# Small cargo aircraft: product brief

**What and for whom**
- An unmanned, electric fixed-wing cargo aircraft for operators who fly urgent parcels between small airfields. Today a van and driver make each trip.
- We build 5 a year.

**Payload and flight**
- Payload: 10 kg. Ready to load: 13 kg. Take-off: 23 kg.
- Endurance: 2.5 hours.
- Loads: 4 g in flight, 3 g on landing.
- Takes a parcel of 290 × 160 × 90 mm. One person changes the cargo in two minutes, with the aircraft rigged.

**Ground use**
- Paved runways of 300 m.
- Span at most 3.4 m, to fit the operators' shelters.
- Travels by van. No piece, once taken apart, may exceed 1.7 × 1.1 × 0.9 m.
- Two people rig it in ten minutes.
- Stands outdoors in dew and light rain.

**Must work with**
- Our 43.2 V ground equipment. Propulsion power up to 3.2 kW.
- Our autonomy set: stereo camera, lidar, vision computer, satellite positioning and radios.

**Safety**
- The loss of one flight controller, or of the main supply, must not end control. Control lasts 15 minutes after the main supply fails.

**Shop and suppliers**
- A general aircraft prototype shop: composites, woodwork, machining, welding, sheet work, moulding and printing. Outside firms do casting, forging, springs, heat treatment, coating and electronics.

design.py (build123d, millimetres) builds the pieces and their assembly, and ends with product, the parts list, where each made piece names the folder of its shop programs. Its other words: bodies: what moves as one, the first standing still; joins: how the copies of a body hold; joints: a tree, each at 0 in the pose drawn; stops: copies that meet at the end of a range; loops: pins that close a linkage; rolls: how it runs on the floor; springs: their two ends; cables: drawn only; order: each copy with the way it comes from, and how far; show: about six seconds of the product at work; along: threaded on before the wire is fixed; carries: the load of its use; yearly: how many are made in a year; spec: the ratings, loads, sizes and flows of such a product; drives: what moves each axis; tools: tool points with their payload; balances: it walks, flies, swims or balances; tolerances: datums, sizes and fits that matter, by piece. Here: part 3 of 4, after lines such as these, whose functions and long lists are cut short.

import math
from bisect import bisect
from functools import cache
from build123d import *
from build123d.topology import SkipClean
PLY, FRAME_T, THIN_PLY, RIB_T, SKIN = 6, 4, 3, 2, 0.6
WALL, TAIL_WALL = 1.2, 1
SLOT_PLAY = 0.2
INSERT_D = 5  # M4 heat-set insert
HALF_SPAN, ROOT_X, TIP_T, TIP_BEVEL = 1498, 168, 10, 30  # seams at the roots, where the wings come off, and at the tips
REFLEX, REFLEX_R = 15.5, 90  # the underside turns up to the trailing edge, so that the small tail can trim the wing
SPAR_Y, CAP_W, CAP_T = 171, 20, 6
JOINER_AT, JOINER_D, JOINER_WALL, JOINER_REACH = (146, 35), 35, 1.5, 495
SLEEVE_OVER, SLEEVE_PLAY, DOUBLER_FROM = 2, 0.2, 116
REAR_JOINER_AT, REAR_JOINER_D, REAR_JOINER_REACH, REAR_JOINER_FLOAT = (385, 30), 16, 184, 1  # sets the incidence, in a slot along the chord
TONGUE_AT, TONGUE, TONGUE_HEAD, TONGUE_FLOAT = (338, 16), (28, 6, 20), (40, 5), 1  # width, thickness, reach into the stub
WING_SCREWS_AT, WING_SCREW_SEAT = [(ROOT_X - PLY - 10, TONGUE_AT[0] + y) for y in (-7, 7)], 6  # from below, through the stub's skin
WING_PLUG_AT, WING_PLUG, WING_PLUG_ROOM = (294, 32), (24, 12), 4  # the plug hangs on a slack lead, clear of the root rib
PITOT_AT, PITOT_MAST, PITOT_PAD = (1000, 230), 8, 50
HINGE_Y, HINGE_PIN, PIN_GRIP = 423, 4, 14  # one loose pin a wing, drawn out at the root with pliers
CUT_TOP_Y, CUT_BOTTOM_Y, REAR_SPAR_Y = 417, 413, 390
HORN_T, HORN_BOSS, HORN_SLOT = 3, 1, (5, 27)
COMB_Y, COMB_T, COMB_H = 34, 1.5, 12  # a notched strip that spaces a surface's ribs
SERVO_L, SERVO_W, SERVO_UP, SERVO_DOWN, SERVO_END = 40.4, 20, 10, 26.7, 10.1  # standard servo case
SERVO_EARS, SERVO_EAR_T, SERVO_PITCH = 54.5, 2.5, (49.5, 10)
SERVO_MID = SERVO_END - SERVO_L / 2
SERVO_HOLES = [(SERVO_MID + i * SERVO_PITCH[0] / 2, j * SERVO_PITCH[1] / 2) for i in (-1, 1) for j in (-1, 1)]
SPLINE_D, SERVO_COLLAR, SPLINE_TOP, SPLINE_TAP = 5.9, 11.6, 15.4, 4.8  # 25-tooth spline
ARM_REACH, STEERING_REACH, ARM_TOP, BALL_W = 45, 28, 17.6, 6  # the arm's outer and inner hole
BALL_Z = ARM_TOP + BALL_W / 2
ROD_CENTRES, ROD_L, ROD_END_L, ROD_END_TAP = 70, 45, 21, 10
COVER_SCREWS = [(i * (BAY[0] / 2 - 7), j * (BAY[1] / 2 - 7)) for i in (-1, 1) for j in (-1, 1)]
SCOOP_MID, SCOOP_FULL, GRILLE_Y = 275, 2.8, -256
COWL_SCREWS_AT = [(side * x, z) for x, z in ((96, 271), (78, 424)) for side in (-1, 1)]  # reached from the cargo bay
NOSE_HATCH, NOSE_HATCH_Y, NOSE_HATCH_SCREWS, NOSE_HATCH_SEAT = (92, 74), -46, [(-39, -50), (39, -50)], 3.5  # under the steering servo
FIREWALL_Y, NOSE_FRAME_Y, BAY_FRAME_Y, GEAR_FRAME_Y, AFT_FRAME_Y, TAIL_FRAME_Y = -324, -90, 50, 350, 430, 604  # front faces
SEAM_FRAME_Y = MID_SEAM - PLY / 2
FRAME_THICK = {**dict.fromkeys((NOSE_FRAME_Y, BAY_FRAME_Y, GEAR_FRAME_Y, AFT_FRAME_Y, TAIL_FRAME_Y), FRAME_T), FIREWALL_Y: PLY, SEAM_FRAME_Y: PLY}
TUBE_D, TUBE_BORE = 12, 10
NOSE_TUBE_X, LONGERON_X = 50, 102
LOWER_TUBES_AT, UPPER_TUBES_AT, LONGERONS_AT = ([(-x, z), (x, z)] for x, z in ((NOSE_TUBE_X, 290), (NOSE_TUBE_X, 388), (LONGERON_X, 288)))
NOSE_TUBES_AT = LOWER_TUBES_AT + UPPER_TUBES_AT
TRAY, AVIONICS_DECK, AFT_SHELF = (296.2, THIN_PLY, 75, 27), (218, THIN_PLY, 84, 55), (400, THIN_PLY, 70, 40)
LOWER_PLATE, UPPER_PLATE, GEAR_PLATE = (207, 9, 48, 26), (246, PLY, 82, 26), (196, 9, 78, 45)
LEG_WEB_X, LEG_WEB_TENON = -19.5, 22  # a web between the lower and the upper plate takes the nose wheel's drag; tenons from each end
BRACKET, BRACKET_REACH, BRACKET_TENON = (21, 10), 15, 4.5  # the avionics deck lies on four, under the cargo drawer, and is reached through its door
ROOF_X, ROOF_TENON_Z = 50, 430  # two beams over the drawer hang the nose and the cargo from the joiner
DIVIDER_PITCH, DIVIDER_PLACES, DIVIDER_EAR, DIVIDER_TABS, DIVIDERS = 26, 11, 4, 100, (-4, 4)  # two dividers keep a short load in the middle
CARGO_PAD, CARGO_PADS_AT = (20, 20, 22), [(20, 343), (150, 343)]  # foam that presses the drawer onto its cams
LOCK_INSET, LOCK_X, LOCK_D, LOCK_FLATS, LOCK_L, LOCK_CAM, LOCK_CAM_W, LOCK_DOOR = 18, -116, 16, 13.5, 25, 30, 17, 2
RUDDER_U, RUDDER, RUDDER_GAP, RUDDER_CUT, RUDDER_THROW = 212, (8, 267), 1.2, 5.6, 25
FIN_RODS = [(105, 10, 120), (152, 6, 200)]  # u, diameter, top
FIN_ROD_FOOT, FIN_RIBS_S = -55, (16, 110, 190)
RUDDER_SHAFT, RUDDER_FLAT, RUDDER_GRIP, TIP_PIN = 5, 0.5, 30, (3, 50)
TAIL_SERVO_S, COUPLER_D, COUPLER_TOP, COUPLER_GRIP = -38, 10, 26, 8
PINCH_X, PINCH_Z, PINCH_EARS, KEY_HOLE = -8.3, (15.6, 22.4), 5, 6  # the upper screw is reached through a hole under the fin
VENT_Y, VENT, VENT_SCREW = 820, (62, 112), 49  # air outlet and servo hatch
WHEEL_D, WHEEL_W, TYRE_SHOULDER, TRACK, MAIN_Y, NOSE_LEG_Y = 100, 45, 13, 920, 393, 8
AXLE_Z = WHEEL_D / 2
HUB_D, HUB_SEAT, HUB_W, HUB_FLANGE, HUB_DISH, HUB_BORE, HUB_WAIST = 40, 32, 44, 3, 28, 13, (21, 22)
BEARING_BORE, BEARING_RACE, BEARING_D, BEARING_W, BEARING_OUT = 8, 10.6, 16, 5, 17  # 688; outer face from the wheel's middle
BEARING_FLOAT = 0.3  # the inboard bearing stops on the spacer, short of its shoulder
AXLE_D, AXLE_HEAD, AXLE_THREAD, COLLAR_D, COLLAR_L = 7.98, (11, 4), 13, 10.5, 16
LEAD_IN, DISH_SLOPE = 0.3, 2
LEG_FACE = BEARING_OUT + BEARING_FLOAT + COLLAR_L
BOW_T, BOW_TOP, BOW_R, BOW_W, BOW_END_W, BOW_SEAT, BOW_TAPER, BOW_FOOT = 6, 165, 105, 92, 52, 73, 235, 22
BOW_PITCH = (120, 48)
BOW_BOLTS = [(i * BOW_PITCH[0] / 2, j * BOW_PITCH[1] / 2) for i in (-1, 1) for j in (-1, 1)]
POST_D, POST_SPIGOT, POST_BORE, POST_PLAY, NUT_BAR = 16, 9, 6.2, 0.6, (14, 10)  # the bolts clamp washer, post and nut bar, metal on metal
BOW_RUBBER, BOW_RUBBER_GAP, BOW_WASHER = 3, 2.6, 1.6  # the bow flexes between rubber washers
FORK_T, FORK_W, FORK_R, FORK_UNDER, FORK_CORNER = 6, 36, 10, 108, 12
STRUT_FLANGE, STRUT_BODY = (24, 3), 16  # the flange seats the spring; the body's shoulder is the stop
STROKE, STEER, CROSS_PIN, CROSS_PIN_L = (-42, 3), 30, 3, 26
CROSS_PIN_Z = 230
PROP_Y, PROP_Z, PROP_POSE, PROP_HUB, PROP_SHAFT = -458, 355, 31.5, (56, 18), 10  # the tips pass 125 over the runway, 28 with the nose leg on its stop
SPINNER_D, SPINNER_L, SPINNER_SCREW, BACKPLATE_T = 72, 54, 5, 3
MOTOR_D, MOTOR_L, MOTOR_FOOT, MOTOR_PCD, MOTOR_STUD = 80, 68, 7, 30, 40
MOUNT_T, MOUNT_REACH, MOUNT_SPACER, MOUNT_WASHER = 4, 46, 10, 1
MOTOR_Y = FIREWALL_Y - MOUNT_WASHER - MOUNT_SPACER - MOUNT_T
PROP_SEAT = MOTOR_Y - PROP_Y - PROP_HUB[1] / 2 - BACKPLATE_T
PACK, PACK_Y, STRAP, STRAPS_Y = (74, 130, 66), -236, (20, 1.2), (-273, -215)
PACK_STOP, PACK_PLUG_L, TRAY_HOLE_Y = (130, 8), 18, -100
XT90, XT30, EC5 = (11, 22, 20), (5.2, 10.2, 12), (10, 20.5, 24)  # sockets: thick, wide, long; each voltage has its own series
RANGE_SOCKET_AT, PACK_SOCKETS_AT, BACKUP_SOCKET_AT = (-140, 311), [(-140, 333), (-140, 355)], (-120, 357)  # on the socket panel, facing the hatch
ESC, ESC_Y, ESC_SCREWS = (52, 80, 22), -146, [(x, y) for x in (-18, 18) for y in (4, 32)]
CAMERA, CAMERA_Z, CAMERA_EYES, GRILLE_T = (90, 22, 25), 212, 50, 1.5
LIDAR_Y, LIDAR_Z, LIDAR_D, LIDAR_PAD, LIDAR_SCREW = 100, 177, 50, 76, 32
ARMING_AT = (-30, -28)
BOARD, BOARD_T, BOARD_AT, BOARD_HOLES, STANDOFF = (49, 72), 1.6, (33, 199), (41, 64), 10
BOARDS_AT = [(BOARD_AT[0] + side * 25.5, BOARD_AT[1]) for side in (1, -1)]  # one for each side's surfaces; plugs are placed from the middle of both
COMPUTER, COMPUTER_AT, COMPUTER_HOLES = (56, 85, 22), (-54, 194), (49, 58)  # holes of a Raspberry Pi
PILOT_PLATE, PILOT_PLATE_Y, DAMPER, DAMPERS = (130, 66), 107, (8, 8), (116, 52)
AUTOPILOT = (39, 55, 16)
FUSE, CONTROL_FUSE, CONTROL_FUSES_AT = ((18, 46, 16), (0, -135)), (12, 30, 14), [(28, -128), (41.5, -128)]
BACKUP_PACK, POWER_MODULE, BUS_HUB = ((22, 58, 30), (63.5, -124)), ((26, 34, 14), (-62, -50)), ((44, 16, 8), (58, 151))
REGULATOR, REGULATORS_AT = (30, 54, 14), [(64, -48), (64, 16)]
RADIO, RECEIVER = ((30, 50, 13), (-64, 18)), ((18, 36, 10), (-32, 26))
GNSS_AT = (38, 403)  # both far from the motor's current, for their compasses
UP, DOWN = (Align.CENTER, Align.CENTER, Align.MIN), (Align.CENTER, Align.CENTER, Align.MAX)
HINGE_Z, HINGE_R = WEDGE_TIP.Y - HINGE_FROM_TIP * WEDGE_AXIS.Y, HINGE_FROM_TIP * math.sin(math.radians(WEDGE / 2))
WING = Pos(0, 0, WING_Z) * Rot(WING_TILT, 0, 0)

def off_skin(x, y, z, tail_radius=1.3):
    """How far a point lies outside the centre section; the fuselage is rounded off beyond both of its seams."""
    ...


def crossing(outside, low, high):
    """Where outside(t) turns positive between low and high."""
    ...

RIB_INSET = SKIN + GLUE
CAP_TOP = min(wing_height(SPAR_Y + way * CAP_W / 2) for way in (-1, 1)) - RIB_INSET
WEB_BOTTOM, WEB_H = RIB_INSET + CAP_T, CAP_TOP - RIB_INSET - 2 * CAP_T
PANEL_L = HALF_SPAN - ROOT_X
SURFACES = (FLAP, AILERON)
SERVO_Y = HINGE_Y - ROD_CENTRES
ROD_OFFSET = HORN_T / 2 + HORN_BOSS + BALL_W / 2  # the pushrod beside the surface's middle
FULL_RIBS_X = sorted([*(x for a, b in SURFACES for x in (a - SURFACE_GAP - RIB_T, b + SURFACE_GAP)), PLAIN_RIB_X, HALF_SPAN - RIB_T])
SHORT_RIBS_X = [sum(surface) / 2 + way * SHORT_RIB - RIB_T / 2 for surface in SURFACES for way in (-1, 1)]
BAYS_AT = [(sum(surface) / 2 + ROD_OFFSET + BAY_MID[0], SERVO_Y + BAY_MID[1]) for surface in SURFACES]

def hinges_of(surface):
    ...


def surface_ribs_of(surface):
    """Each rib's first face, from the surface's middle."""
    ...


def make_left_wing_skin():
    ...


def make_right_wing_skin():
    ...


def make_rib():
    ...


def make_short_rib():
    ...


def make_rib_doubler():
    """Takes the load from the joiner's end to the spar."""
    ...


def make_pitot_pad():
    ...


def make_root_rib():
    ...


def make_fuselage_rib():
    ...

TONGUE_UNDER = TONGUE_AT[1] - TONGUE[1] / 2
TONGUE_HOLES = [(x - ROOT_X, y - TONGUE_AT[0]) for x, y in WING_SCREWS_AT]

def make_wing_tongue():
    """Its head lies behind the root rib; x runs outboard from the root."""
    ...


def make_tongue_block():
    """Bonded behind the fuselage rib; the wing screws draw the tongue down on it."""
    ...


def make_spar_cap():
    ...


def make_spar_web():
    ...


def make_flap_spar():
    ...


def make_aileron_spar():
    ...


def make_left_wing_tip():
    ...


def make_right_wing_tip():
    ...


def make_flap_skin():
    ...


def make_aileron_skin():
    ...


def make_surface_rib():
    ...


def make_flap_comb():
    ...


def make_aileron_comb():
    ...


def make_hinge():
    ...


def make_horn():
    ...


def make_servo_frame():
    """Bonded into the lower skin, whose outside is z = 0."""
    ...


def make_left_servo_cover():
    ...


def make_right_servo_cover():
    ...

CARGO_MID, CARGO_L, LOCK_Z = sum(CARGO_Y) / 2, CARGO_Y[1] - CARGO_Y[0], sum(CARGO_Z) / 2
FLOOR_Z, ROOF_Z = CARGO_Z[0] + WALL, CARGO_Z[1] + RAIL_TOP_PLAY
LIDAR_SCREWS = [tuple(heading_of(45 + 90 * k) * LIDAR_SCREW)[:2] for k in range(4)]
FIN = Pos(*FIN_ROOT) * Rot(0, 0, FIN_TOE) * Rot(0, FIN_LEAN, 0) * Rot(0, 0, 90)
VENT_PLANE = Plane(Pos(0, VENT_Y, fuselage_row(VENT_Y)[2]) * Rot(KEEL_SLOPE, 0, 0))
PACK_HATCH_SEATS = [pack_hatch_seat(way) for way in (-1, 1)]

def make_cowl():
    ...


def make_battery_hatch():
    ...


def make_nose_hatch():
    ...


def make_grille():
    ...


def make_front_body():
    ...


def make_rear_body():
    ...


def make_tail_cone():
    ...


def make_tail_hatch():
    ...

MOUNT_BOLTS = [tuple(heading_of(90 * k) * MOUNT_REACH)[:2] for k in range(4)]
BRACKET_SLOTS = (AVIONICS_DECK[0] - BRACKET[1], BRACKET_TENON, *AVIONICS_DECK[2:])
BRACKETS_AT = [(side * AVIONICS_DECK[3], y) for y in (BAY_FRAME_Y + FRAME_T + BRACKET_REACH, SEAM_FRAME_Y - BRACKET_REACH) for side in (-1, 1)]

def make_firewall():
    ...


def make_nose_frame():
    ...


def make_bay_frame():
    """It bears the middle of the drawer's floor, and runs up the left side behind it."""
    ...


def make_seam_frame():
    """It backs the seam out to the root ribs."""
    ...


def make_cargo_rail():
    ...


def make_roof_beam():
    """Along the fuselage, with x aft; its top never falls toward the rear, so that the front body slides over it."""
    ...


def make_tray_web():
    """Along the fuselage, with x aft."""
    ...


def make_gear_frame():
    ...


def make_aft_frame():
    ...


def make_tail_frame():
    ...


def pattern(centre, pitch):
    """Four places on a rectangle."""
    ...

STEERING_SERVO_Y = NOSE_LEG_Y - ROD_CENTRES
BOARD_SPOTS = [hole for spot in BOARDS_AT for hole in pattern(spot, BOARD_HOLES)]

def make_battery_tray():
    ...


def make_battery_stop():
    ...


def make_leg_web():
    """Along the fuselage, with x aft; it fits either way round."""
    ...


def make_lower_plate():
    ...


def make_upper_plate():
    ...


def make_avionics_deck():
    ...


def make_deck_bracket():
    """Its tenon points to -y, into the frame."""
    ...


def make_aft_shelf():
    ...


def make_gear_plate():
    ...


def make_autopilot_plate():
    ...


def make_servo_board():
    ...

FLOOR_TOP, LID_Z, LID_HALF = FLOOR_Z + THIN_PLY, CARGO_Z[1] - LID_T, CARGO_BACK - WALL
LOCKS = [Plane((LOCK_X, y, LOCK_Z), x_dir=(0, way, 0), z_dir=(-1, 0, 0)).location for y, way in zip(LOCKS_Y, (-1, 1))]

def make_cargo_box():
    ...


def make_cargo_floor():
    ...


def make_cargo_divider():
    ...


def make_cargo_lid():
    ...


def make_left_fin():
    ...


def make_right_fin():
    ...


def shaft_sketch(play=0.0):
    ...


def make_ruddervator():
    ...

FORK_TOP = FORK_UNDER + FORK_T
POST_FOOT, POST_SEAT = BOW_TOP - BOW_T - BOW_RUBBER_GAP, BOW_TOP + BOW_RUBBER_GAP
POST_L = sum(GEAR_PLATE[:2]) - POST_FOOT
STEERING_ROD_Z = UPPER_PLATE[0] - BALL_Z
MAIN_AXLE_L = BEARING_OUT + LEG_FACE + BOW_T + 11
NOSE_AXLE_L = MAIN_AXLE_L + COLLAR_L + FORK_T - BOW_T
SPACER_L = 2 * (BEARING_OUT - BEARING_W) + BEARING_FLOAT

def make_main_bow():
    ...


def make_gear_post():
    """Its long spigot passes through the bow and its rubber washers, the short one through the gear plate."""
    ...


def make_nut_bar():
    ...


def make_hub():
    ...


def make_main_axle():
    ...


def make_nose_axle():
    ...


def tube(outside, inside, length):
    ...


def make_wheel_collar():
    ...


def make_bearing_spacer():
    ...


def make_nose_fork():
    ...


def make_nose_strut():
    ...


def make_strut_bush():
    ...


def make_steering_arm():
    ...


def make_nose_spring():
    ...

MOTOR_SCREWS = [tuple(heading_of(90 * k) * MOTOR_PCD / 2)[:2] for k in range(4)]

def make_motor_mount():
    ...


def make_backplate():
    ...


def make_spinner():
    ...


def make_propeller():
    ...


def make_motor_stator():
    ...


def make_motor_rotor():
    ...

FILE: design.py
def make_tyre():
    with BuildPart() as tyre:
        with BuildSketch(Plane.XZ) as profile:
            with Locations((HUB_SEAT / 2 + 0.05, 0)):
                Rectangle((WHEEL_D - HUB_SEAT) / 2 - 0.05, WHEEL_W, align=(Align.MIN, Align.CENTER))
            fillet(profile.vertices().group_by(Axis.X)[-1], TYRE_SHOULDER)
            with GridLocations(0, HUB_W, 1, 2):
                Rectangle(HUB_D + 0.4, 2 * HUB_FLANGE + 0.1, mode=Mode.SUBTRACT)
        revolve(axis=Axis.Z)
    return tyre.part


def make_servo_case():
    with BuildPart() as case:
        with BuildSketch(Plane.XY.offset(-SERVO_DOWN)), Locations((SERVO_MID, 0)):
            RectangleRounded(SERVO_L, SERVO_W, 1)
        extrude(amount=SERVO_DOWN + SERVO_UP)
        with BuildSketch():
            with Locations((SERVO_MID, 0)):
                RectangleRounded(SERVO_EARS, SERVO_W, 1.6)
            with Locations(*SERVO_HOLES):
                Circle(1.7, mode=Mode.SUBTRACT)
        extrude(amount=SERVO_EAR_T)
        with Locations((0, 0, SERVO_UP)):
            Cylinder(6.5, SERVO_COLLAR - SERVO_UP, align=UP)
            with Locations((-8, 0)):
                Cylinder(5, SERVO_COLLAR - SERVO_UP, align=UP)
        with Locations((0, 0, SERVO_COLLAR)):
            Cylinder(SPLINE_D / 2 + 0.2, 2, align=DOWN, mode=Mode.SUBTRACT)
    return case.part


def spline_sketch(play=0.0):
    with BuildSketch() as spline:
        Circle(SPLINE_D / 2 + play)
        with PolarLocations(SPLINE_D / 2 + play, 25):
            Rectangle(0.59, 0.3 - 2 * play, mode=Mode.SUBTRACT)
    return spline.sketch


def make_servo_output():
    with BuildPart() as output:
        with Locations((0, 0, SERVO_COLLAR + 0.4)):
            Cylinder(SPLINE_D / 2, 2.4, align=DOWN)
        with BuildSketch(Plane.XY.offset(SPLINE_TOP)):
            add(spline_sketch())
        extrude(amount=SERVO_COLLAR + 0.4 - SPLINE_TOP)
        with Locations((0, 0, SPLINE_TOP)):
            Cylinder(1.5, SPLINE_TAP, align=DOWN, mode=Mode.SUBTRACT)
    return output.part


def make_servo_arm():
    with BuildPart() as arm:
        with Locations((0, 0, SERVO_COLLAR + 0.5)):
            Cylinder(5.5, ARM_TOP - SERVO_COLLAR - 1.5, align=UP)
        with BuildSketch(Plane.XY.offset(ARM_TOP - 4)):
            Polygon((0, -5), (ARM_REACH, -3.5), (ARM_REACH, 3.5), (0, 5), align=None)
            with Locations((ARM_REACH, 0)):
                Circle(3.5)
        extrude(amount=3)
        Cylinder(1.6, ARM_TOP, align=UP, mode=Mode.SUBTRACT)
        with Locations((STEERING_REACH, 0, ARM_TOP), (ARM_REACH, 0, ARM_TOP)):  # seats for the ball
            Cylinder(2.8, 1, align=DOWN)
            Cylinder(1.5, 10, mode=Mode.SUBTRACT)
        with BuildSketch(Plane.XY.offset(SPLINE_TOP)):
            add(spline_sketch(0.02))
        extrude(amount=-SPLINE_TAP, mode=Mode.SUBTRACT)
    return arm.part


def make_servo_coupler():
    """Slit along one side; one screw clamps it on the spline and one on the shaft."""
    foot = SERVO_COLLAR + 0.5
    with BuildPart() as coupler:
        with BuildSketch(Plane.XY.offset(foot)):
            Circle(COUPLER_D / 2)
            Rectangle(3 - PINCH_X, COUPLER_D, align=(Align.MAX, Align.CENTER))
        extrude(amount=COUPLER_TOP - foot)
        with BuildSketch(Plane.XY.offset(SPLINE_TOP)):
            add(spline_sketch(0.02))
        extrude(amount=-SPLINE_TAP, mode=Mode.SUBTRACT)
        with BuildSketch(Plane.XY.offset(COUPLER_TOP)):
            add(shaft_sketch(0.02))
        extrude(amount=-COUPLER_GRIP, mode=Mode.SUBTRACT)
        Box(2 * COUPLER_D, 1, COUPLER_TOP, align=(Align.MAX, Align.CENTER, Align.MIN), mode=Mode.SUBTRACT)
        with Locations(*[Location((PINCH_X, 0, z), (90, 0, 0)) for z in PINCH_Z]):
            Cylinder(1.6, PINCH_EARS, mode=Mode.SUBTRACT)
        with BuildSketch(*[Plane.XZ.offset(way * (PINCH_EARS + COUPLER_D) / 4) for way in (-1, 1)]):  # either ear holds the nut
            with Locations(*[(PINCH_X, z) for z in PINCH_Z]):
                RegularPolygon(2.85, 6, major_radius=False)
        extrude(amount=(COUPLER_D - PINCH_EARS) / 4, both=True, mode=Mode.SUBTRACT)
    return coupler.part


RUDDER_SHAFT_FOOT = TAIL_SERVO_S + COUPLER_TOP - COUPLER_GRIP
RUDDER_SHAFT_L = RUDDER[0] + RUDDER_GRIP - RUDDER_SHAFT_FOOT


def make_rudder_shaft():
    with BuildPart() as shaft:
        extrude(shaft_sketch(), amount=RUDDER_SHAFT_L)
    return shaft.part


def make_rod_end():
    """Female M3, with its bore along y and its shank down."""
    with BuildPart() as body:
        Cylinder(6, 4.5, rotation=(90, 0, 0))
        with Locations((0, 0, -ROD_END_L)):
            Cylinder(3.25, ROD_END_L - 5, align=UP)
            Cylinder(1.5, ROD_END_TAP, align=UP, mode=Mode.SUBTRACT)
        Sphere(4, mode=Mode.SUBTRACT)
    return body.part


def make_rod_end_ball():
    with BuildPart() as ball:
        Sphere(3.97)
        Box(10, BALL_W, 10, mode=Mode.INTERSECT)
        Cylinder(1.5, BALL_W, rotation=(90, 0, 0), mode=Mode.SUBTRACT)
    return ball.part


def make_lock_barrel():
    with BuildPart() as barrel:
        Cylinder(LOCK_D / 2, LOCK_L, align=DOWN)
        Box(LOCK_D, LOCK_FLATS, 2 * LOCK_L, mode=Mode.INTERSECT)
        Cylinder(9.5, 2, align=UP)
        Cylinder(5.55, 3 * LOCK_L, mode=Mode.SUBTRACT)
    return barrel.part


def make_lock_plug():
    with BuildPart() as plug:
        with Locations((0, 0, 2)):
            Cylinder(5.5, LOCK_L + 2.2, align=DOWN)
            Box(2.3, 6.8, 20, mode=Mode.SUBTRACT)  # keyway
        Box(6, 6, LOCK_L + 2.2, align=DOWN)
    return plug.part


def make_lock_cam():
    with BuildPart() as cam:
        with BuildSketch(Plane.XY.offset(-LOCK_L - 0.2)):
            SlotCenterPoint((LOCK_CAM / 2 - LOCK_CAM_W / 4, 0), (0, 0), LOCK_CAM_W)
            Rectangle(6, 6, mode=Mode.SUBTRACT)
        extrude(amount=-2)
        with BuildSketch(Plane.XY.offset(-LOCK_L - 2.2)):  # head of its screw
            RegularPolygon(4.5, 6, major_radius=False)
        extrude(amount=-3)
    return cam.part


def make_wing_socket():
    """Its face is z = 0."""
    with BuildPart() as socket:
        Box(*WING_PLUG, 16, align=DOWN)
        Box(WING_PLUG[0] - 4, WING_PLUG[1] - 4, 7, align=DOWN, mode=Mode.SUBTRACT)
        with Locations((WING_PLUG[0] / 2 - 3, 0)):
            Box(2, 2, 7, align=DOWN)  # key
    return socket.part


def make_wing_plug():
    with BuildPart() as plug:
        Box(WING_PLUG[0] - 3.96, WING_PLUG[1] - 3.96, 6.5, align=DOWN)  # 0.04 tight in its socket
        with Locations((WING_PLUG[0] / 2 - 2, 0)):
            Box(4.2, 2.2, 6.5, align=DOWN, mode=Mode.SUBTRACT)
        Box(*WING_PLUG, 12, align=UP)
    return plug.part


def power_socket(size):
    with BuildPart() as socket:
        Box(*size, align=UP)
        Box(size[0] - 2, size[1] - 2, size[2] / 2, align=UP, mode=Mode.SUBTRACT)
    return socket.part


def power_plug(size, grip):
    with BuildPart() as plug:
        Box(size[0] - 1.96, size[1] - 1.96, size[2] / 2, align=UP)  # 0.04 tight in its socket
        with BuildSketch():
            RectangleRounded(*size[:2], 2)
        extrude(amount=-grip)
    return plug.part


def make_arming_plug():
    with BuildPart() as plug:
        add(power_plug(XT90, 28))
        with Locations(Location((0, 0, -22), (0, 90, 0))):
            Cylinder(3, 20, mode=Mode.SUBTRACT)  # for a streamer
    return plug.part


def module(size, holes=(), on_top=False):
    """A cased unit that stands on z = 0, with M3 holes under it or on top."""
    with BuildPart() as case:
        with BuildSketch():
            RectangleRounded(*size[:2], 3)
        extrude(amount=size[2])
        if holes:
            with Locations(*[(x, y, size[2] * on_top) for x, y in holes]):
                Cylinder(1.5, 12, mode=Mode.SUBTRACT)
    return case.part


def make_battery_pack():
    with BuildPart() as pack:
        Box(*PACK, align=UP)
        fillet(pack.edges().filter_by(Axis.Y), 6)
    return pack.part


def make_cargo_pad():
    with BuildPart() as pad:
        Box(*CARGO_PAD, align=DOWN)
    return pad.part


def make_battery_strap():
    floor, x = sum(TRAY[:2]), TRAY[2] + 0.05
    tube_x, under = NOSE_TUBES_AT[-1][0] + 2, NOSE_TUBES_AT[0][1] - TUBE_D / 2 - 0.05
    half = [(tube_x, under), (x, TRAY[0] - 0.1), (x, floor + PACK[2] - 3.4), (x - 3.5, floor + PACK[2] + 0.05)]
    with BuildPart() as strap:
        with BuildSketch(Plane.XZ):
            loop = Polygon(*half, *[(-u, v) for u, v in half[::-1]], align=None)
            offset(amount=STRAP[1])
            add(loop, mode=Mode.SUBTRACT)
        extrude(amount=STRAP[0] / 2, both=True)
    return strap.part


def make_gnss_receiver():
    with BuildPart() as puck:
        Cylinder(25, 16, align=UP)
        fillet(puck.edges().group_by(Axis.Z)[-1], 5)
    return puck.part


def make_stereo_camera():
    """It looks along -y from y = 0."""
    with BuildPart() as camera:
        with BuildSketch(Plane.XZ):
            RectangleRounded(CAMERA[0], CAMERA[2], 8)
        extrude(amount=-CAMERA[1])
        with BuildSketch(Plane.XZ), GridLocations(CAMERA_EYES, 0, 2, 1):
            Circle(6.5)
        extrude(amount=GRILLE_T)
    return camera.part


def make_lidar():
    """It hangs under its flange, whose top is z = 0."""
    with BuildPart() as lidar:
        Cylinder(LIDAR_D / 2, 28, align=DOWN)
        fillet(lidar.edges().group_by(Axis.Z)[0], 18)
        Cylinder(LIDAR_PAD / 2 - 1, 3, align=DOWN)
        Cylinder(LIDAR_D / 2 - 2, 22, align=UP)
        with Locations(*LIDAR_SCREWS):
            Cylinder(1.6, 6, mode=Mode.SUBTRACT)
    return lidar.part


def make_pitot_probe():
    with BuildPart() as probe:
        Cylinder(PITOT_MAST / 2, 10, align=UP)
        Cylinder(12, 2, align=DOWN)
        Cylinder(PITOT_MAST / 2, 50, align=DOWN)
        with Locations(Location((0, 6, -50), (90, 0, 0))):
            Cylinder(5, 40, align=UP)
            Cylinder(3, 110, align=UP)
    return probe.part


# ================================================================ standard parts
CAP_HEADS = {3: (5.5, 3, 2.5), 4: (7, 4, 3), 6: (10, 6, 5)}  # diameter, height, key
BUTTON_HEADS = {3: (5.7, 1.65, 2), 4: (7.6, 2.2, 2.5), 5: (9.5, 2.75, 3)}


def screw(d, length, heads=CAP_HEADS):
    across, high, key = heads[d]
    with BuildPart() as part:
        Cylinder(across / 2, high, align=UP)
        chamfer(part.edges().group_by(Axis.Z)[-1], high * (0.1 if heads is CAP_HEADS else 0.7))
        Cylinder(d / 2, length, align=DOWN)
        with BuildSketch(Plane.XY.offset(high)):
            RegularPolygon(key / 2, 6, major_radius=False)
        extrude(amount=-high * 0.55, mode=Mode.SUBTRACT)
    return part.part


def make_tapping_screw():
    with BuildPart() as part:
        with BuildSketch(Plane.XZ):
            Polygon((0, -9.5), (0.3, -9.5), (1.45, -7.2), (1.45, 0), (2.75, 0), (2.75, 1.4), (1.8, 2.4), (0, 2.4), align=None)
        revolve(axis=Axis.Z)
        with Locations((0, 0, 2.4)), PolarLocations(0, 2, angular_range=180):
            Box(3, 0.7, 2.6, mode=Mode.SUBTRACT)
    return part.part


def nut(d, across, high, with_insert=0.0):
    with BuildPart() as part:
        with BuildSketch():
            RegularPolygon(across / 2, 6, major_radius=False)
        extrude(amount=high)
        if with_insert:
            Cylinder(across * 0.47, with_insert, align=UP)
        Cylinder(d / 2, 40, mode=Mode.SUBTRACT)
    return part.part


def hanging_tube(outside, inside, length):
    with BuildPart() as part:
        Cylinder(outside / 2, length, align=DOWN)
        if inside:
            Cylinder(inside / 2, length, align=DOWN, mode=Mode.SUBTRACT)
    return part.part


def make_bearing_inner():
    with BuildPart() as ring:
        add(tube(BEARING_RACE, BEARING_BORE, BEARING_W))
        chamfer(ring.edges().filter_by(GeomType.CIRCLE).sort_by(SortBy.RADIUS)[:2], LEAD_IN)
    return ring.part


def make_bearing_outer():
    with BuildPart() as ring:
        Cylinder(BEARING_D / 2, BEARING_W, align=UP)
        chamfer(ring.edges().filter_by(GeomType.CIRCLE), LEAD_IN)
        Cylinder(BEARING_RACE / 2 + 0.05, BEARING_W, align=UP, mode=Mode.SUBTRACT)
        with Locations((0, 0, 0), (0, 0, BEARING_W)):  # the seals lie back
            Cylinder(BEARING_D / 2 - 1.1, 0.6, mode=Mode.SUBTRACT)
    return ring.part

def make_standoff():
    with BuildPart() as standoff:
        with BuildSketch():
            RegularPolygon(2.75, 6, major_radius=False, rotation=30)
            Circle(1.5, mode=Mode.SUBTRACT)
        extrude(amount=STANDOFF)
    return standoff.part


# ================================================================ where each copy stands: left before right, flap before aileron
X, Y, Z = Vector(1, 0, 0), Vector(0, 1, 0), Vector(0, 0, 1)
FLIP = Rot(180, 0, 0)


def at(origin, z_dir, x_dir=None):
    return Plane(origin, x_dir=x_dir, z_dir=z_dir).location


def across(place):
    """The mirror image of a place on the other side of the aircraft."""
    plane = Plane(place)
    origin, x_dir, z_dir = (Vector(-v.X, v.Y, v.Z) for v in (plane.origin, plane.x_dir, plane.z_dir))
    return at(origin, z_dir, x_dir)


def both(*places):
    return [*places, *map(across, places)]


def on(places, *locals_):
    """Each local place on each of the places."""
    return [place * local for place in places for local in locals_]


def spots(points, z=0):
    return [Pos(x, y, z) for x, y in points]


def ribs_at(stations, thickness, place=WING):
    return [place * at((x if side > 0 else -x - thickness, 0, 0), X, Y) for side in (1, -1) for x in stations]


def spanwise(x, *points):
    return both(*[WING * at((x, y, z), X, Y) for y, z in points])


def frame_at(front):
    return at((0, front + FRAME_THICK[front], 0), -Y, X)


HINGE_LINES = [WING * Pos(side * sum(surface) / 2, HINGE_Y, HINGE_Z) for side in (1, -1) for surface in SURFACES]
CONTROL_LINES = on(HINGE_LINES, Rot(REFLEX, 0, 0))
HINGED = list(zip(CONTROL_LINES, SURFACES * 2))
COMBS = on(CONTROL_LINES, at((0, COMB_Y + COMB_T / 2, RIB_INSET - HINGE_R), -Y, X))
TONGUES = both(WING * Pos(ROOT_X, TONGUE_AT[0], 0))
REAR_SPARS = on(HINGE_LINES, at((0, REAR_SPAR_Y + RIB_T - HINGE_Y, RIB_INSET - HINGE_Z), -Y, X))
BAYS = both(*on([WING], *spots(BAYS_AT)))
WING_SERVOS = [WING * at((sum(surface) / 2 + ROD_OFFSET - BALL_Z, SERVO_Y, HINGE_Z), X, Y) for surface in SURFACES]
NOSE_SERVO = at((0, STEERING_SERVO_Y, STEERING_ROD_Z + BALL_Z), -Z, -Y)
TAIL_SERVOS = both(FIN * Pos(RUDDER_U, 0, TAIL_SERVO_S))
PINCHES = on([FIN * Pos(RUDDER_U, 0, TAIL_SERVO_S)], *[at((PINCH_X, -PINCH_EARS / 2, z), -Y, X) for z in PINCH_Z])
SERVOS = [*both(*WING_SERVOS), NOSE_SERVO, *TAIL_SERVOS]
ARMS = [*both(*on(WING_SERVOS, Rot(0, 0, -90))), NOSE_SERVO * Rot(0, 0, -90)]
# each pushrod starts at its servo's ball and runs along x to the horn's
PUSHRODS = [*both(*on(WING_SERVOS, Pos(0, -ARM_REACH, BALL_Z))), NOSE_SERVO * Pos(0, -STEERING_REACH, BALL_Z) * Rot(0, 0, 180)]
HORN_BALLS = on(PUSHRODS, Pos(ROD_CENTRES, 0, 0))
ROD_ENDS = on(PUSHRODS, at((0, 0, 0), -X, Y), at((ROD_CENTRES, 0, 0), X, Y))
FINS = both(FIN)
RUDDERS = on(FINS, Pos(RUDDER_U, 0, 0))
WHEELS = [*both(at((TRACK / 2, MAIN_Y, AXLE_Z), X, Y)), at((0, NOSE_LEG_Y, AXLE_Z), X, Y)]
BEARINGS = on(WHEELS, Pos(0, 0, BEARING_OUT - BEARING_W), Pos(0, 0, -BEARING_OUT - BEARING_FLOAT))
NOSE_LEG = Pos(0, NOSE_LEG_Y, 0)
BOW_SPOTS = on([Pos(0, MAIN_Y, 0)], *spots(BOW_BOLTS))
MOTOR = at((0, MOTOR_Y, PROP_Z), -Y, X)
SHAFT = MOTOR * Pos(0, 0, PROP_SEAT) * Rot(0, 0, -PROP_POSE)
MOUNT_SPOTS = on([MOTOR], *spots(MOUNT_BOLTS))
COWL_SPOTS = [at((x, NOSE_FRAME_Y, z), Y, X) for x, z in COWL_SCREWS_AT]
BRACKETS = [Pos(x, y, BRACKET_SLOTS[0]) * Rot(0, 0, 180 * (k // 2)) for k, (x, y) in enumerate(BRACKETS_AT)]
PANEL_FACE = -NOSE_TUBE_X - THIN_PLY / 2 - 2
RANGE_SOCKET, BACKUP_SOCKET, *PACK_SOCKETS = (at((PANEL_FACE, y, z), X, Z) for y, z in (RANGE_SOCKET_AT, BACKUP_SOCKET_AT, *PACK_SOCKETS_AT))
TRAY_Z, POWER_Z, DECK_Z, SHELF_Z = (sum(sizes[:2]) for sizes in (TRAY, UPPER_PLATE, AVIONICS_DECK, AFT_SHELF))
DAMPER_SPOTS = pattern((0, PILOT_PLATE_Y), DAMPERS)
PILOT_Z, BOARD_Z = DECK_Z + DAMPER[1] + THIN_PLY, DECK_Z + STANDOFF
NOSE_TUBE_L, UPPER_TUBE_L, LONGERON_L = BAY_FRAME_Y + FRAME_T - FIREWALL_Y, NOSE_FRAME_Y + FRAME_T - FIREWALL_Y, AFT_FRAME_Y + FRAME_T - NOSE_FRAME_Y
SLEEVE_L, PIN_L = JOINER_REACH + 5 - ROOT_X, PANEL_L - 2 * SLOT_PLAY

PLACES = {
    "Rib": ribs_at(FULL_RIBS_X, RIB_T),
    "Short rib": ribs_at(SHORT_RIBS_X, RIB_T),
    "Rib doubler": ribs_at([SHORT_RIBS_X[0] - PLY], PLY),
    "Root rib": ribs_at([ROOT_X], PLY),
    "Fuselage rib": ribs_at([ROOT_X - PLY], PLY),
    "Spar cap": both(*[WING * Pos(ROOT_X + PANEL_L / 2, SPAR_Y, z) for z in (RIB_INSET, CAP_TOP - CAP_T)]),
    "Spar web": [WING * at((side * ROOT_X, SPAR_Y + side * RIB_T / 2, WEB_BOTTOM), -side * Y, side * X) for side in (1, -1)],
    "Flap spar": REAR_SPARS[0::2],
    "Aileron spar": REAR_SPARS[1::2],
    "Sleeve": spanwise(ROOT_X, JOINER_AT),
    "Wing tongue": on(TONGUES, Pos(0, 0, TONGUE_UNDER)),
    "Tongue block": TONGUES,
    "Wing screw": on(on(TONGUES, *spots(TONGUE_HOLES, WING_SCREW_SEAT)), FLIP),
    "Wing socket": spanwise(ROOT_X, WING_PLUG_AT),
    "Wing plug": spanwise(ROOT_X, WING_PLUG_AT),
    "Flap skin": CONTROL_LINES[0::2],
    "Aileron skin": CONTROL_LINES[1::2],
    "Flap comb": COMBS[0::2],
    "Aileron comb": COMBS[1::2],
    "Hinge pin": spanwise(ROOT_X + SLOT_PLAY, (HINGE_Y, HINGE_Z)),
    "Surface rib": [line * at((x, 0, 0), X, Y) for line, surface in HINGED for x in surface_ribs_of(surface)],
    "Hinge": [line * at((x, 0, 0), Z, Y) for line, surface in zip(HINGE_LINES, SURFACES * 2) for x in hinges_of(surface)],
    "Horn": on(CONTROL_LINES, at((0, 0, 0), Z, Y)),
    "Servo frame": BAYS,
    "Left servo cover": BAYS[:2],
    "Right servo cover": BAYS[2:],
    "Cover screw": on(on(BAYS, *spots(COVER_SCREWS, -1)), FLIP),
    "Servo case": SERVOS,
    "Servo output": ARMS + TAIL_SERVOS,
    "Servo screw": on(SERVOS[:5], *spots(SERVO_HOLES, SERVO_EAR_T)) + on(on(SERVOS[5:], *spots(SERVO_HOLES)), FLIP),
    "Servo arm": ARMS,
    "Spline screw": on(ARMS, Pos(0, 0, ARM_TOP - 1)),
    "Servo coupler": TAIL_SERVOS,
    "Pinch screw": both(*PINCHES),
    "Pinch nut": on(both(*PINCHES), Pos(0, 0, -PINCH_EARS) * FLIP),
    "Rod end": ROD_ENDS,
    "Rod end ball": ROD_ENDS,
    "Jam nut": on(ROD_ENDS, Pos(0, 0, -ROD_END_L) * FLIP),
    "Pushrod": on(PUSHRODS, at(((ROD_CENTRES - ROD_L) / 2, 0, 0), -X)),
    "Arm screw": on(PUSHRODS, Pos(0, 0, BALL_W / 2)),
    "Horn screw": on(HORN_BALLS, Pos(0, 0, BALL_W / 2)),
    "Horn nut": on(HORN_BALLS, Pos(0, 0, -BALL_W / 2 - HORN_T - 2 * HORN_BOSS) * FLIP),
    "Nose tube": [at((x, FIREWALL_Y, z), Y) for x, z in LOWER_TUBES_AT],
    "Upper nose tube": [at((x, FIREWALL_Y, z), Y) for x, z in UPPER_TUBES_AT],
    "Tray web": ribs_at([NOSE_TUBE_X - THIN_PLY / 2], THIN_PLY, Pos()),
    "Roof beam": ribs_at([ROOF_X - THIN_PLY / 2], THIN_PLY, Pos()),
    "Cargo rail": [at((0, y, 0), -Y, X) for y in (NOSE_FRAME_Y + FRAME_T + PLY, SEAM_FRAME_Y)],
    "Longeron": [at((x, NOSE_FRAME_Y, z), Y) for x, z in LONGERONS_AT],
    "Cowl insert": COWL_SPOTS + on(PACK_HATCH_SEATS, Pos(0, 0, -2)),
    "Battery hatch screw": on(PACK_HATCH_SEATS, Pos(0, 0, 0.3)),
    "Deck bracket": BRACKETS,
    "Bracket insert": on(BRACKETS, Pos(0, 0, BRACKET[1])),
    "Bracket screw": spots(BRACKETS_AT, DECK_Z),
    "Cowl screw": on(COWL_SPOTS, Pos(0, 0, FRAME_T)),
    "Hatch screw": on([VENT_PLANE.location], *[Pos(0, way * VENT_SCREW, -0.8) * FLIP for way in (-1, 1)])
    + on(spots(NOSE_HATCH_SCREWS, LOWER_PLATE[0] - NOSE_HATCH_SEAT), FLIP),
    "Lock barrel": LOCKS,
    "Lock plug": LOCKS,
    "Lock cam": LOCKS,
    "Lock nut": on(LOCKS, Pos(0, 0, -LOCK_DOOR) * FLIP),
    "Cargo pad": [at((crossing(lambda x: off_skin(x, y, z) + WALL, 0, ROOT_X), y, z), X, Y) for y, z in CARGO_PADS_AT],
    "Cargo divider": [at((0, CARGO_MID + k * DIVIDER_PITCH + RIB_T / 2, FLOOR_TOP), -Y, X) for k in DIVIDERS],
    "Fin rod": on(FINS, Pos(FIN_RODS[0][0], 0, FIN_ROD_FOOT)),
    "Rear fin rod": on(FINS, Pos(FIN_RODS[1][0], 0, FIN_ROD_FOOT)),
    "Ruddervator": RUDDERS,
    "Rudder shaft": on(RUDDERS, Pos(0, 0, RUDDER_SHAFT_FOOT)),
    "Tip pin": on(RUDDERS, Pos(0, 0, RUDDER[1] - 10)),
    "Gear post": on(BOW_SPOTS, Pos(0, 0, POST_FOOT)),
    "Bow rubber": [spot * Pos(0, 0, z) for z in (POST_SEAT - BOW_RUBBER, POST_FOOT) for spot in BOW_SPOTS],
    "Bow washer": on(BOW_SPOTS, Pos(0, 0, POST_FOOT) * FLIP),
    "Bow bolt": on(BOW_SPOTS, Pos(0, 0, POST_FOOT - BOW_WASHER) * FLIP),
    "Nut bar": both(Pos(BOW_PITCH[0] / 2, MAIN_Y, POST_FOOT + POST_L)),
    "Hub": WHEELS,
    "Tyre": WHEELS,
    "Bearing inner": BEARINGS,
    "Bearing outer": BEARINGS,
    "Bearing spacer": on(WHEELS, Pos(0, 0, BEARING_OUT - BEARING_W - SPACER_L)),
    "Wheel collar": [*on(WHEELS, Pos(0, 0, -LEG_FACE)), WHEELS[2] * Pos(0, 0, BEARING_OUT)],
    "Main axle": on(WHEELS[:2], Pos(0, 0, BEARING_OUT)),
    "Axle nut": [wheel * Pos(0, 0, -LEG_FACE - leg) * FLIP for wheel, leg in zip(WHEELS, (BOW_T, BOW_T, FORK_T))],
    "Strut bush": on([NOSE_LEG], Pos(0, 0, LOWER_PLATE[0]), Pos(0, 0, POWER_Z) * FLIP),
    "Motor screw": on(on([MOTOR], *spots(MOTOR_SCREWS, -MOUNT_T)), FLIP),
    "Mount bolt": MOUNT_SPOTS,
    "Mount spacer": on(MOUNT_SPOTS, Pos(0, 0, -MOUNT_T) * FLIP),
    "Mount washer": [spot * Pos(0, 0, MOTOR_Y - y) for y in (FIREWALL_Y, FIREWALL_Y + PLY + MOUNT_WASHER) for spot in MOUNT_SPOTS],
    "Mount nut": on(MOUNT_SPOTS, Pos(0, 0, MOTOR_Y - FIREWALL_Y - PLY - MOUNT_WASHER) * FLIP),
    "Battery pack": both(Pos(PACK[0] / 2 + 0.5, PACK_Y, TRAY_Z)),
    "Battery stop": [Pos(0, PACK_Y + way * ((PACK[1] + PACK_STOP[1]) / 2 + 0.5), TRAY_Z) for way in (-1, 1)],
    "Pack socket": PACK_SOCKETS,
    "Pack plug": PACK_SOCKETS,
    "Battery strap": [Pos(0, y, 0) for y in STRAPS_Y],
    "Controller screw": on([Pos(0, ESC_Y, 0)], *spots(ESC_SCREWS, TRAY_Z)),
    "Control fuse": spots(CONTROL_FUSES_AT, TRAY_Z),
    "Regulator": spots(REGULATORS_AT, POWER_Z),
    "Damper": spots(DAMPER_SPOTS, DECK_Z),
    "Standoff": spots(BOARD_SPOTS, DECK_Z),
    "Servo board": spots(BOARDS_AT, BOARD_Z),
    "Deck screw": on(spots(DAMPER_SPOTS + BOARD_SPOTS + pattern(COMPUTER_AT, COMPUTER_HOLES), AVIONICS_DECK[0]), FLIP),
    "Plate screw": spots(DAMPER_SPOTS, PILOT_Z) + spots(BOARD_SPOTS, BOARD_Z + BOARD_T),
    "Autopilot": both(Pos(AUTOPILOT[0] / 2 + 8, PILOT_PLATE_Y, PILOT_Z)),
    "GNSS receiver": both(Pos(*GNSS_AT, SHELF_Z)),
    "Lidar screw": on(on([Pos(0, LIDAR_Y, LIDAR_Z)], *spots(LIDAR_SCREWS, -3)), FLIP),
}


def placed(name, piece):
    return [place * piece for place in PLACES[name]]


if __name__ == "__main__":
    assembly = Compound(children=[
        Pos() * make_front_body(),  # Front body-1
        Pos() * make_rear_body(),  # Rear body-1
        Pos() * make_cowl(),  # Cowl-1
        Pos() * make_tail_cone(),  # Tail cone-1
        Pos() * make_tail_hatch(),  # Tail hatch-1
        Pos() * make_battery_hatch(),  # Battery hatch-1
        Pos() * make_nose_hatch(),  # Nose hatch-1
        at((0, GRILLE_Y, 0), -Y, X) * make_grille(),  # Grille-1
        frame_at(FIREWALL_Y) * make_firewall(),  # Firewall-1
        frame_at(NOSE_FRAME_Y) * make_nose_frame(),  # Nose frame-1
        frame_at(BAY_FRAME_Y) * make_bay_frame(),  # Bay frame-1
        frame_at(SEAM_FRAME_Y) * make_seam_frame(),  # Seam frame-1
        frame_at(GEAR_FRAME_Y) * make_gear_frame(),  # Gear frame-1
        frame_at(AFT_FRAME_Y) * make_aft_frame(),  # Aft frame-1
        frame_at(TAIL_FRAME_Y) * make_tail_frame(),  # Tail frame-1
        Pos(0, 0, TRAY[0]) * make_battery_tray(),  # Battery tray-1
        *placed("Tray web", make_tray_web()),  # Tray web
        *placed("Roof beam", make_roof_beam()),  # Roof beam
        *placed("Cargo rail", make_cargo_rail()),  # Cargo rail
        Pos(0, 0, LOWER_PLATE[0]) * make_lower_plate(),  # Lower plate-1
        Pos(0, 0, UPPER_PLATE[0]) * make_upper_plate(),  # Upper plate-1
        at((LEG_WEB_X - PLY / 2, 0, 0), X, Y) * make_leg_web(),  # Leg web-1
        Pos(0, 0, AVIONICS_DECK[0]) * make_avionics_deck(),  # Avionics deck-1
        Pos(0, 0, AFT_SHELF[0]) * make_aft_shelf(),  # Aft shelf-1
        Pos(0, 0, GEAR_PLATE[0]) * make_gear_plate(),  # Gear plate-1
        *placed("Battery stop", make_battery_stop()),  # Battery stop
        *placed("Deck bracket", make_deck_bracket()),  # Deck bracket
        *placed("Bracket insert", hanging_tube(INSERT_D, 4, 6)),  # Bracket insert
        *placed("Bracket screw", screw(4, 8, BUTTON_HEADS)),  # Bracket screw
        *placed("Battery hatch screw", screw(4, 8, BUTTON_HEADS)),  # Battery hatch screw
        *placed("Nose tube", tube(TUBE_D, TUBE_BORE, NOSE_TUBE_L)),  # Nose tube
        *placed("Upper nose tube", tube(TUBE_D, TUBE_BORE, UPPER_TUBE_L)),  # Upper nose tube
        *placed("Longeron", tube(TUBE_D, TUBE_BORE, LONGERON_L)),  # Longeron
        *placed("Cowl insert", hanging_tube(INSERT_D, 4, 6)),  # Cowl insert
        *placed("Cowl screw", screw(4, 10)),  # Cowl screw
        *placed("Hatch screw", make_tapping_screw()),  # Hatch screw
        *placed("Fuselage rib", make_fuselage_rib()),  # Fuselage rib
        WING * at((-JOINER_REACH, *JOINER_AT), X) * tube(JOINER_D, JOINER_D - 2 * JOINER_WALL, 2 * JOINER_REACH),  # Joiner-1
        WING * at((-REAR_JOINER_REACH, *REAR_JOINER_AT), X) * tube(REAR_JOINER_D, REAR_JOINER_D - 2, 2 * REAR_JOINER_REACH),  # Rear joiner-1
        *placed("Wing socket", make_wing_socket()),  # Wing socket
        *placed("Tongue block", make_tongue_block()),  # Tongue block
        *placed("Wing screw", screw(4, 14)),  # Wing screw
        WING * make_left_wing_skin(),  # Left wing skin-1
        WING * make_right_wing_skin(),  # Right wing skin-1
        WING * at((HALF_SPAN, 0, 0), X, Y) * make_left_wing_tip(),  # Left wing tip-1
        WING * at((-HALF_SPAN, 0, 0), -X, Y) * make_right_wing_tip(),  # Right wing tip-1
        *placed("Root rib", make_root_rib()),  # Root rib
        *placed("Rib", make_rib()),  # Rib
        *placed("Short rib", make_short_rib()),  # Short rib
        *placed("Rib doubler", make_rib_doubler()),  # Rib doubler
        *placed("Spar cap", make_spar_cap()),  # Spar cap
        *placed("Spar web", make_spar_web()),  # Spar web
        *placed("Flap spar", make_flap_spar()),  # Flap spar
        *placed("Aileron spar", make_aileron_spar()),  # Aileron spar
        *placed("Sleeve", tube(JOINER_D + SLEEVE_OVER, JOINER_D + SLEEVE_PLAY, SLEEVE_L)),  # Sleeve
        *placed("Wing tongue", make_wing_tongue()),  # Wing tongue
        *placed("Wing plug", make_wing_plug()),  # Wing plug
        WING * Pos(*PITOT_AT, RIB_INSET) * make_pitot_pad(),  # Pitot pad-1
        WING * Pos(*PITOT_AT) * make_pitot_probe(),  # Pitot probe-1
        *placed("Flap skin", make_flap_skin()),  # Flap skin
        *placed("Aileron skin", make_aileron_skin()),  # Aileron skin
        *placed("Flap comb", make_flap_comb()),  # Flap comb
        *placed("Aileron comb", make_aileron_comb()),  # Aileron comb
        *placed("Hinge pin", tube(HINGE_PIN, 0, PIN_L)),  # Hinge pin
        *placed("Surface rib", make_surface_rib()),  # Surface rib
        *placed("Hinge", make_hinge()),  # Hinge
        *placed("Horn", make_horn()),  # Horn
        *placed("Servo frame", make_servo_frame()),  # Servo frame
        *placed("Left servo cover", make_left_servo_cover()),  # Left servo cover
        *placed("Right servo cover", make_right_servo_cover()),  # Right servo cover
        *placed("Cover screw", make_tapping_screw()),  # Cover screw
        *placed("Servo case", make_servo_case()),  # Servo case
        *placed("Servo output", make_servo_output()),  # Servo output
        *placed("Servo screw", make_tapping_screw()),  # Servo screw
        *placed("Servo arm", make_servo_arm()),  # Servo arm
        *placed("Spline screw", screw(3, 5, BUTTON_HEADS)),  # Spline screw
        *placed("Servo coupler", make_servo_coupler()),  # Servo coupler
        *placed("Pinch screw", screw(3, 10)),  # Pinch screw
        *placed("Pinch nut", nut(3, 5.5, 2.4, 4)),  # Pinch nut
        *placed("Rod end", make_rod_end()),  # Rod end
        *placed("Rod end ball", make_rod_end_ball()),  # Rod end ball
        *placed("Jam nut", nut(3, 5.5, 2.4)),  # Jam nut
        *placed("Pushrod", hanging_tube(3, 0, ROD_L)),  # Pushrod
        *placed("Arm screw", screw(3, 10)),  # Arm screw
        *placed("Horn screw", screw(3, 16)),  # Horn screw
        *placed("Horn nut", nut(3, 5.5, 2.4, 4)),  # Horn nut
        FINS[0] * make_left_fin(),  # Left fin-1
        FINS[1] * make_right_fin(),  # Right fin-1
        *placed("Fin rod", tube(FIN_RODS[0][1], FIN_RODS[0][1] - 2, FIN_RODS[0][2] - FIN_ROD_FOOT)),  # Fin rod
        *placed("Rear fin rod", tube(FIN_RODS[1][1], 0, FIN_RODS[1][2] - FIN_ROD_FOOT)),  # Rear fin rod
        *placed("Ruddervator", make_ruddervator()),  # Ruddervator
        *placed("Rudder shaft", make_rudder_shaft()),  # Rudder shaft
        *placed("Tip pin", tube(TIP_PIN[0], 0, TIP_PIN[1])),  # Tip pin
        Pos(0, MAIN_Y, 0) * make_main_bow(),  # Main bow-1
        *placed("Gear post", make_gear_post()),  # Gear post
        *placed("Bow rubber", tube(18, POST_SPIGOT, BOW_RUBBER)),  # Bow rubber
        *placed("Bow washer", tube(18, 6.4, BOW_WASHER)),  # Bow washer
        *placed("Bow bolt", screw(6, 60)),  # Bow bolt
        *placed("Nut bar", make_nut_bar()),  # Nut bar
        *placed("Hub", make_hub()),  # Hub
        *placed("Tyre", make_tyre()),  # Tyre
        *placed("Bearing inner", make_bearing_inner()),  # Bearing inner
        *placed("Bearing outer", make_bearing_outer()),  # Bearing outer
        *placed("Bearing spacer", make_bearing_spacer()),  # Bearing spacer
        *placed("Wheel collar", make_wheel_collar()),  # Wheel collar
        *placed("Main axle", make_main_axle()),  # Main axle
        WHEELS[2] * Pos(0, 0, BEARING_OUT + COLLAR_L) * make_nose_axle(),  # Nose axle-1
        *placed("Axle nut", nut(8, 13, 6.8, 9.2)),  # Axle nut
        NOSE_LEG * make_nose_fork(),  # Nose fork-1
        NOSE_LEG * Pos(0, 0, FORK_TOP) * make_nose_strut(),  # Nose strut-1
        NOSE_LEG * Pos(0, 0, FORK_TOP + STRUT_FLANGE[1]) * make_nose_spring(),  # Nose spring-1
        NOSE_LEG * Pos(0, 0, FORK_UNDER) * FLIP * tube(15, 5.3, 1),  # Fork washer-1
        NOSE_LEG * Pos(0, 0, FORK_UNDER - 1) * FLIP * screw(5, 12, BUTTON_HEADS),  # Fork screw, thread lock-1
        *placed("Strut bush", make_strut_bush()),  # Strut bush
        NOSE_LEG * make_steering_arm(),  # Steering arm-1
        NOSE_LEG * at((0, -CROSS_PIN_L / 2, CROSS_PIN_Z), Y) * tube(CROSS_PIN, 0, CROSS_PIN_L),  # Cross pin-1
        MOTOR * make_motor_stator(),  # Motor stator-1
        MOTOR * make_motor_rotor(),  # Motor rotor-1
        MOTOR * Pos(0, 0, -MOUNT_T) * make_motor_mount(),  # Motor mount-1
        *placed("Motor screw", screw(4, 10)),  # Motor screw
        *placed("Mount bolt", screw(4, 30)),  # Mount bolt
        *placed("Mount spacer", tube(8, 4.3, MOUNT_SPACER)),  # Mount spacer
        *placed("Mount washer", tube(12, 4.3, MOUNT_WASHER)),  # Mount washer
        *placed("Mount nut", nut(4, 7, 3.2, 5)),  # Mount nut
        SHAFT * make_backplate(),  # Backplate-1
        SHAFT * Pos(0, 0, BACKPLATE_T + PROP_HUB[1] / 2) * make_propeller(),  # Propeller-1
        SHAFT * Pos(0, 0, BACKPLATE_T + PROP_HUB[1]) * tube(20, 10.5, 2),  # Propeller washer-1
        SHAFT * Pos(0, 0, BACKPLATE_T + PROP_HUB[1] + 2) * nut(10, 16, 8.4),  # Propeller nut-1
        SHAFT * make_spinner(),  # Spinner-1
        SHAFT * Pos(0, 0, MOTOR_STUD + SPINNER_SCREW) * screw(4, 12),  # Spinner screw-1
        Pos() * make_cargo_box(),  # Cargo box-1
        Pos(0, 0, FLOOR_Z) * make_cargo_floor(),  # Cargo floor-1
        *placed("Cargo divider", make_cargo_divider()),  # Cargo divider
        Pos(0, 0, LID_Z) * make_cargo_lid(),  # Cargo lid-1
        *placed("Cargo pad", make_cargo_pad()),  # Cargo pad
        *placed("Lock barrel", make_lock_barrel()),  # Lock barrel
        *placed("Lock plug", make_lock_plug()),  # Lock plug
        *placed("Lock cam", make_lock_cam()),  # Lock cam
        *placed("Lock nut", nut(LOCK_D, 19, 2.5)),  # Lock nut
        *placed("Battery pack", make_battery_pack()),  # Battery pack
        *placed("Battery strap", make_battery_strap()),  # Battery strap
        Pos(0, ESC_Y, TRAY[0] - ESC[2]) * module(ESC, ESC_SCREWS, on_top=True),  # Motor controller-1
        *placed("Controller screw", screw(3, 8, BUTTON_HEADS)),  # Controller screw
        Pos(*FUSE[1], TRAY_Z) * module(FUSE[0]),  # Fuse-1
        *placed("Control fuse", module(CONTROL_FUSE)),  # Control fuse
        *placed("Pack socket", power_socket(XT90)),  # Pack socket
        *placed("Pack plug", power_plug(XT90, PACK_PLUG_L)),  # Pack plug
        RANGE_SOCKET * power_socket(EC5),  # Range socket-1
        Pos(*BACKUP_PACK[1], TRAY_Z) * module(BACKUP_PACK[0]),  # Backup pack-1
        BACKUP_SOCKET * power_socket(XT30),  # Backup socket-1
        BACKUP_SOCKET * power_plug(XT30, PACK_PLUG_L),  # Backup plug-1
        Pos(*POWER_MODULE[1], POWER_Z) * module(POWER_MODULE[0]),  # Power module-1
        *placed("Regulator", module(REGULATOR)),  # Regulator
        Pos(*ARMING_AT, LOWER_PLATE[0] - 2) * power_socket(XT90),  # Arming socket-1
        Pos(*ARMING_AT, LOWER_PLATE[0] - 2) * make_arming_plug(),  # Arming plug-1
        *placed("Damper", tube(DAMPER[0], 3, DAMPER[1])),  # Damper
        Pos(0, PILOT_PLATE_Y, PILOT_Z - THIN_PLY) * make_autopilot_plate(),  # Autopilot plate-1
        *placed("Autopilot", module(AUTOPILOT)),  # Autopilot
        Pos(*COMPUTER_AT, DECK_Z) * module(COMPUTER, pattern((0, 0), COMPUTER_HOLES)),  # Computer-1
        *placed("Standoff", make_standoff()),  # Standoff
        *placed("Servo board", make_servo_board()),  # Servo board
        *placed("Deck screw", screw(3, 6, BUTTON_HEADS)),  # Deck screw
        *placed("Plate screw", screw(3, 6, BUTTON_HEADS)),  # Plate screw
        *placed("GNSS receiver", make_gnss_receiver()),  # GNSS receiver
        Pos(*RADIO[1], POWER_Z) * module(RADIO[0]),  # Radio-1
        Pos(*RECEIVER[1], POWER_Z) * module(RECEIVER[0]),  # Receiver-1
        Pos(*BUS_HUB[1], DECK_Z) * module(BUS_HUB[0]),  # Bus hub-1
        Pos(0, GRILLE_Y, CAMERA_Z) * make_stereo_camera(),  # Stereo camera-1
        Pos(0, LIDAR_Y, LIDAR_Z) * make_lidar(),  # Lidar-1
        *placed("Lidar screw", make_tapping_screw()),  # Lidar screw
    ])


# ================================================================ the product
GREY, BLACK, DARK, RED = "#d5dadd paint", "#22282a plastic", "#4a4a4c paint", "#c23b38 anodised aluminium"
SERVO = "hobby servo standard 65 g, digital, 270 deg, 3.2 N m"
ROD_END = "female rod end M3, right-hand, bore 3, 2.4 kN"
CAM_LOCK = "quarter-turn cam lock M16 x 25 with a screwed-on cam of 30"

OUTRUNNER = "brushless outrunner motor 7236, 110 KV, 44 V, 80 A, 3.2 kW, with left-hand propeller driver M10"
TAPPING = {"bought": "TAPPING 2.9x9.5"}


def made(material, finish, *names):
    return {name: {"folder": name.lower().replace(" ", "_"), "material": material, "finish": finish} for name in names}


def unit(name, material, finish, grams, *threads):
    return {"bought": name, "material": material, "finish": finish, "grams": grams, **({"threads": list(threads)} if threads else {})}


def thread(d, pitch, start, end, spot=(0, 0), male=False, hand="right"):
    return {"male": male, "d": d, "pitch": pitch, "hand": hand, "from": [*spot, start], "to": [*spot, end]}


def carbon(outside, inside, length):
    name = f"carbon tube {outside:g} x {inside:g} x {length:g}" if inside else f"carbon rod {outside:g} x {length:g}"
    return unit(name, "carbon fibre", "#1c1d1f plastic", round(math.pi / 4 * (outside**2 - inside**2) * length * 0.00155, 1))


AXLE_THREADS = {name: [thread(8, 1.25, -length, AXLE_THREAD - length, male=True)] for name, length in (("Main axle", MAIN_AXLE_L), ("Nose axle", NOSE_AXLE_L))}
PIECES = {
    **made("PA12", GREY, "Front body", "Rear body", "Cowl", "Tail cone", "Cargo box", "Left fin", "Right fin", "Ruddervator"),
    **made("PA12", GREY, "Servo frame", "Left servo cover", "Right servo cover"),
    **made("PA12", GREY, "Battery hatch", "Nose hatch", "Tail hatch"),
    **made("PA12", "white plastic", "Hinge", "Horn", "Steering arm", "Deck bracket", "Surface rib", "Tongue block"),
    **made("PA12", "#22282a paint", "Spinner"),
    **made("ASA", BLACK, "Grille"),
    **made("plywood", GREY, "Left wing skin", "Right wing skin", "Flap skin", "Aileron skin"),
    **made("plywood", "birch", "Root rib", "Rib", "Short rib", "Fuselage rib", "Spar web", "Flap spar", "Aileron spar", "Flap comb", "Aileron comb"),
    **made("plywood", "birch", "Firewall", "Nose frame", "Bay frame", "Seam frame", "Gear frame", "Aft frame", "Tail frame", "Autopilot plate"),
    **made("plywood", "birch", "Battery tray", "Tray web", "Roof beam", "Lower plate", "Upper plate", "Leg web", "Avionics deck", "Aft shelf", "Gear plate"),
    **made("plywood", "birch", "Rib doubler", "Pitot pad", "Battery stop", "Cargo rail", "Cargo floor", "Cargo divider", "Cargo lid"),
    **made("spruce", "spruce", "Spar cap"),
    **made("spruce", GREY, "Left wing tip", "Right wing tip"),
    **made("aluminium 7075-T6", DARK, "Main bow"),
    **made("aluminium 7075-T6", RED, "Hub"),
    **made("alloy steel 42CrMo4", "#c23b38 paint", "Main axle", "Nose axle"),
    **made("aluminium 7075-T6", "#3a3a3c anodised aluminium", "Wheel collar"),
    **made("aluminium 7075-T6", "aluminium", "Nose strut", "Bearing spacer", "Gear post", "Nut bar", "Wing tongue"),
    **made("aluminium 5052-H32", DARK, "Nose fork"),
    **made("aluminium 6061-T6", "aluminium", "Motor mount", "Backplate"),
    **made("phosphor bronze", "bronze", "Strut bush"),
    **made("spring steel", "blackened steel", "Nose spring"),
    **made("FR4", "green plastic", "Servo board"),
    "Nose tube": carbon(TUBE_D, TUBE_BORE, NOSE_TUBE_L),
    "Upper nose tube": carbon(TUBE_D, TUBE_BORE, UPPER_TUBE_L),
    "Longeron": carbon(TUBE_D, TUBE_BORE, LONGERON_L),
    "Joiner": carbon(JOINER_D, JOINER_D - 2 * JOINER_WALL, 2 * JOINER_REACH),
    "Rear joiner": carbon(REAR_JOINER_D, REAR_JOINER_D - 2, 2 * REAR_JOINER_REACH),
    "Sleeve": carbon(JOINER_D + SLEEVE_OVER, JOINER_D + SLEEVE_PLAY, SLEEVE_L),
    "Hinge pin": carbon(HINGE_PIN, 0, PIN_L),
    "Fin rod": carbon(FIN_RODS[0][1], FIN_RODS[0][1] - 2, FIN_RODS[0][2] - FIN_ROD_FOOT),
    "Rear fin rod": carbon(FIN_RODS[1][1], 0, FIN_RODS[1][2] - FIN_ROD_FOOT),
    "Tip pin": carbon(TIP_PIN[0], 0, TIP_PIN[1]),
    "Rudder shaft": unit(f"D-shaft {RUDDER_SHAFT} x {RUDDER_SHAFT_L}, stainless", "stainless steel 304", "stainless steel", 8.5),
    "Propeller": unit("four-blade carbon propeller 25 x 14, bore 10", "carbon fibre", BLACK, 290),
    "Motor stator": unit(OUTRUNNER, "electrical steel", "copper", 600, *[thread(4, 0.7, 0, MOTOR_FOOT, spot) for spot in MOTOR_SCREWS]),
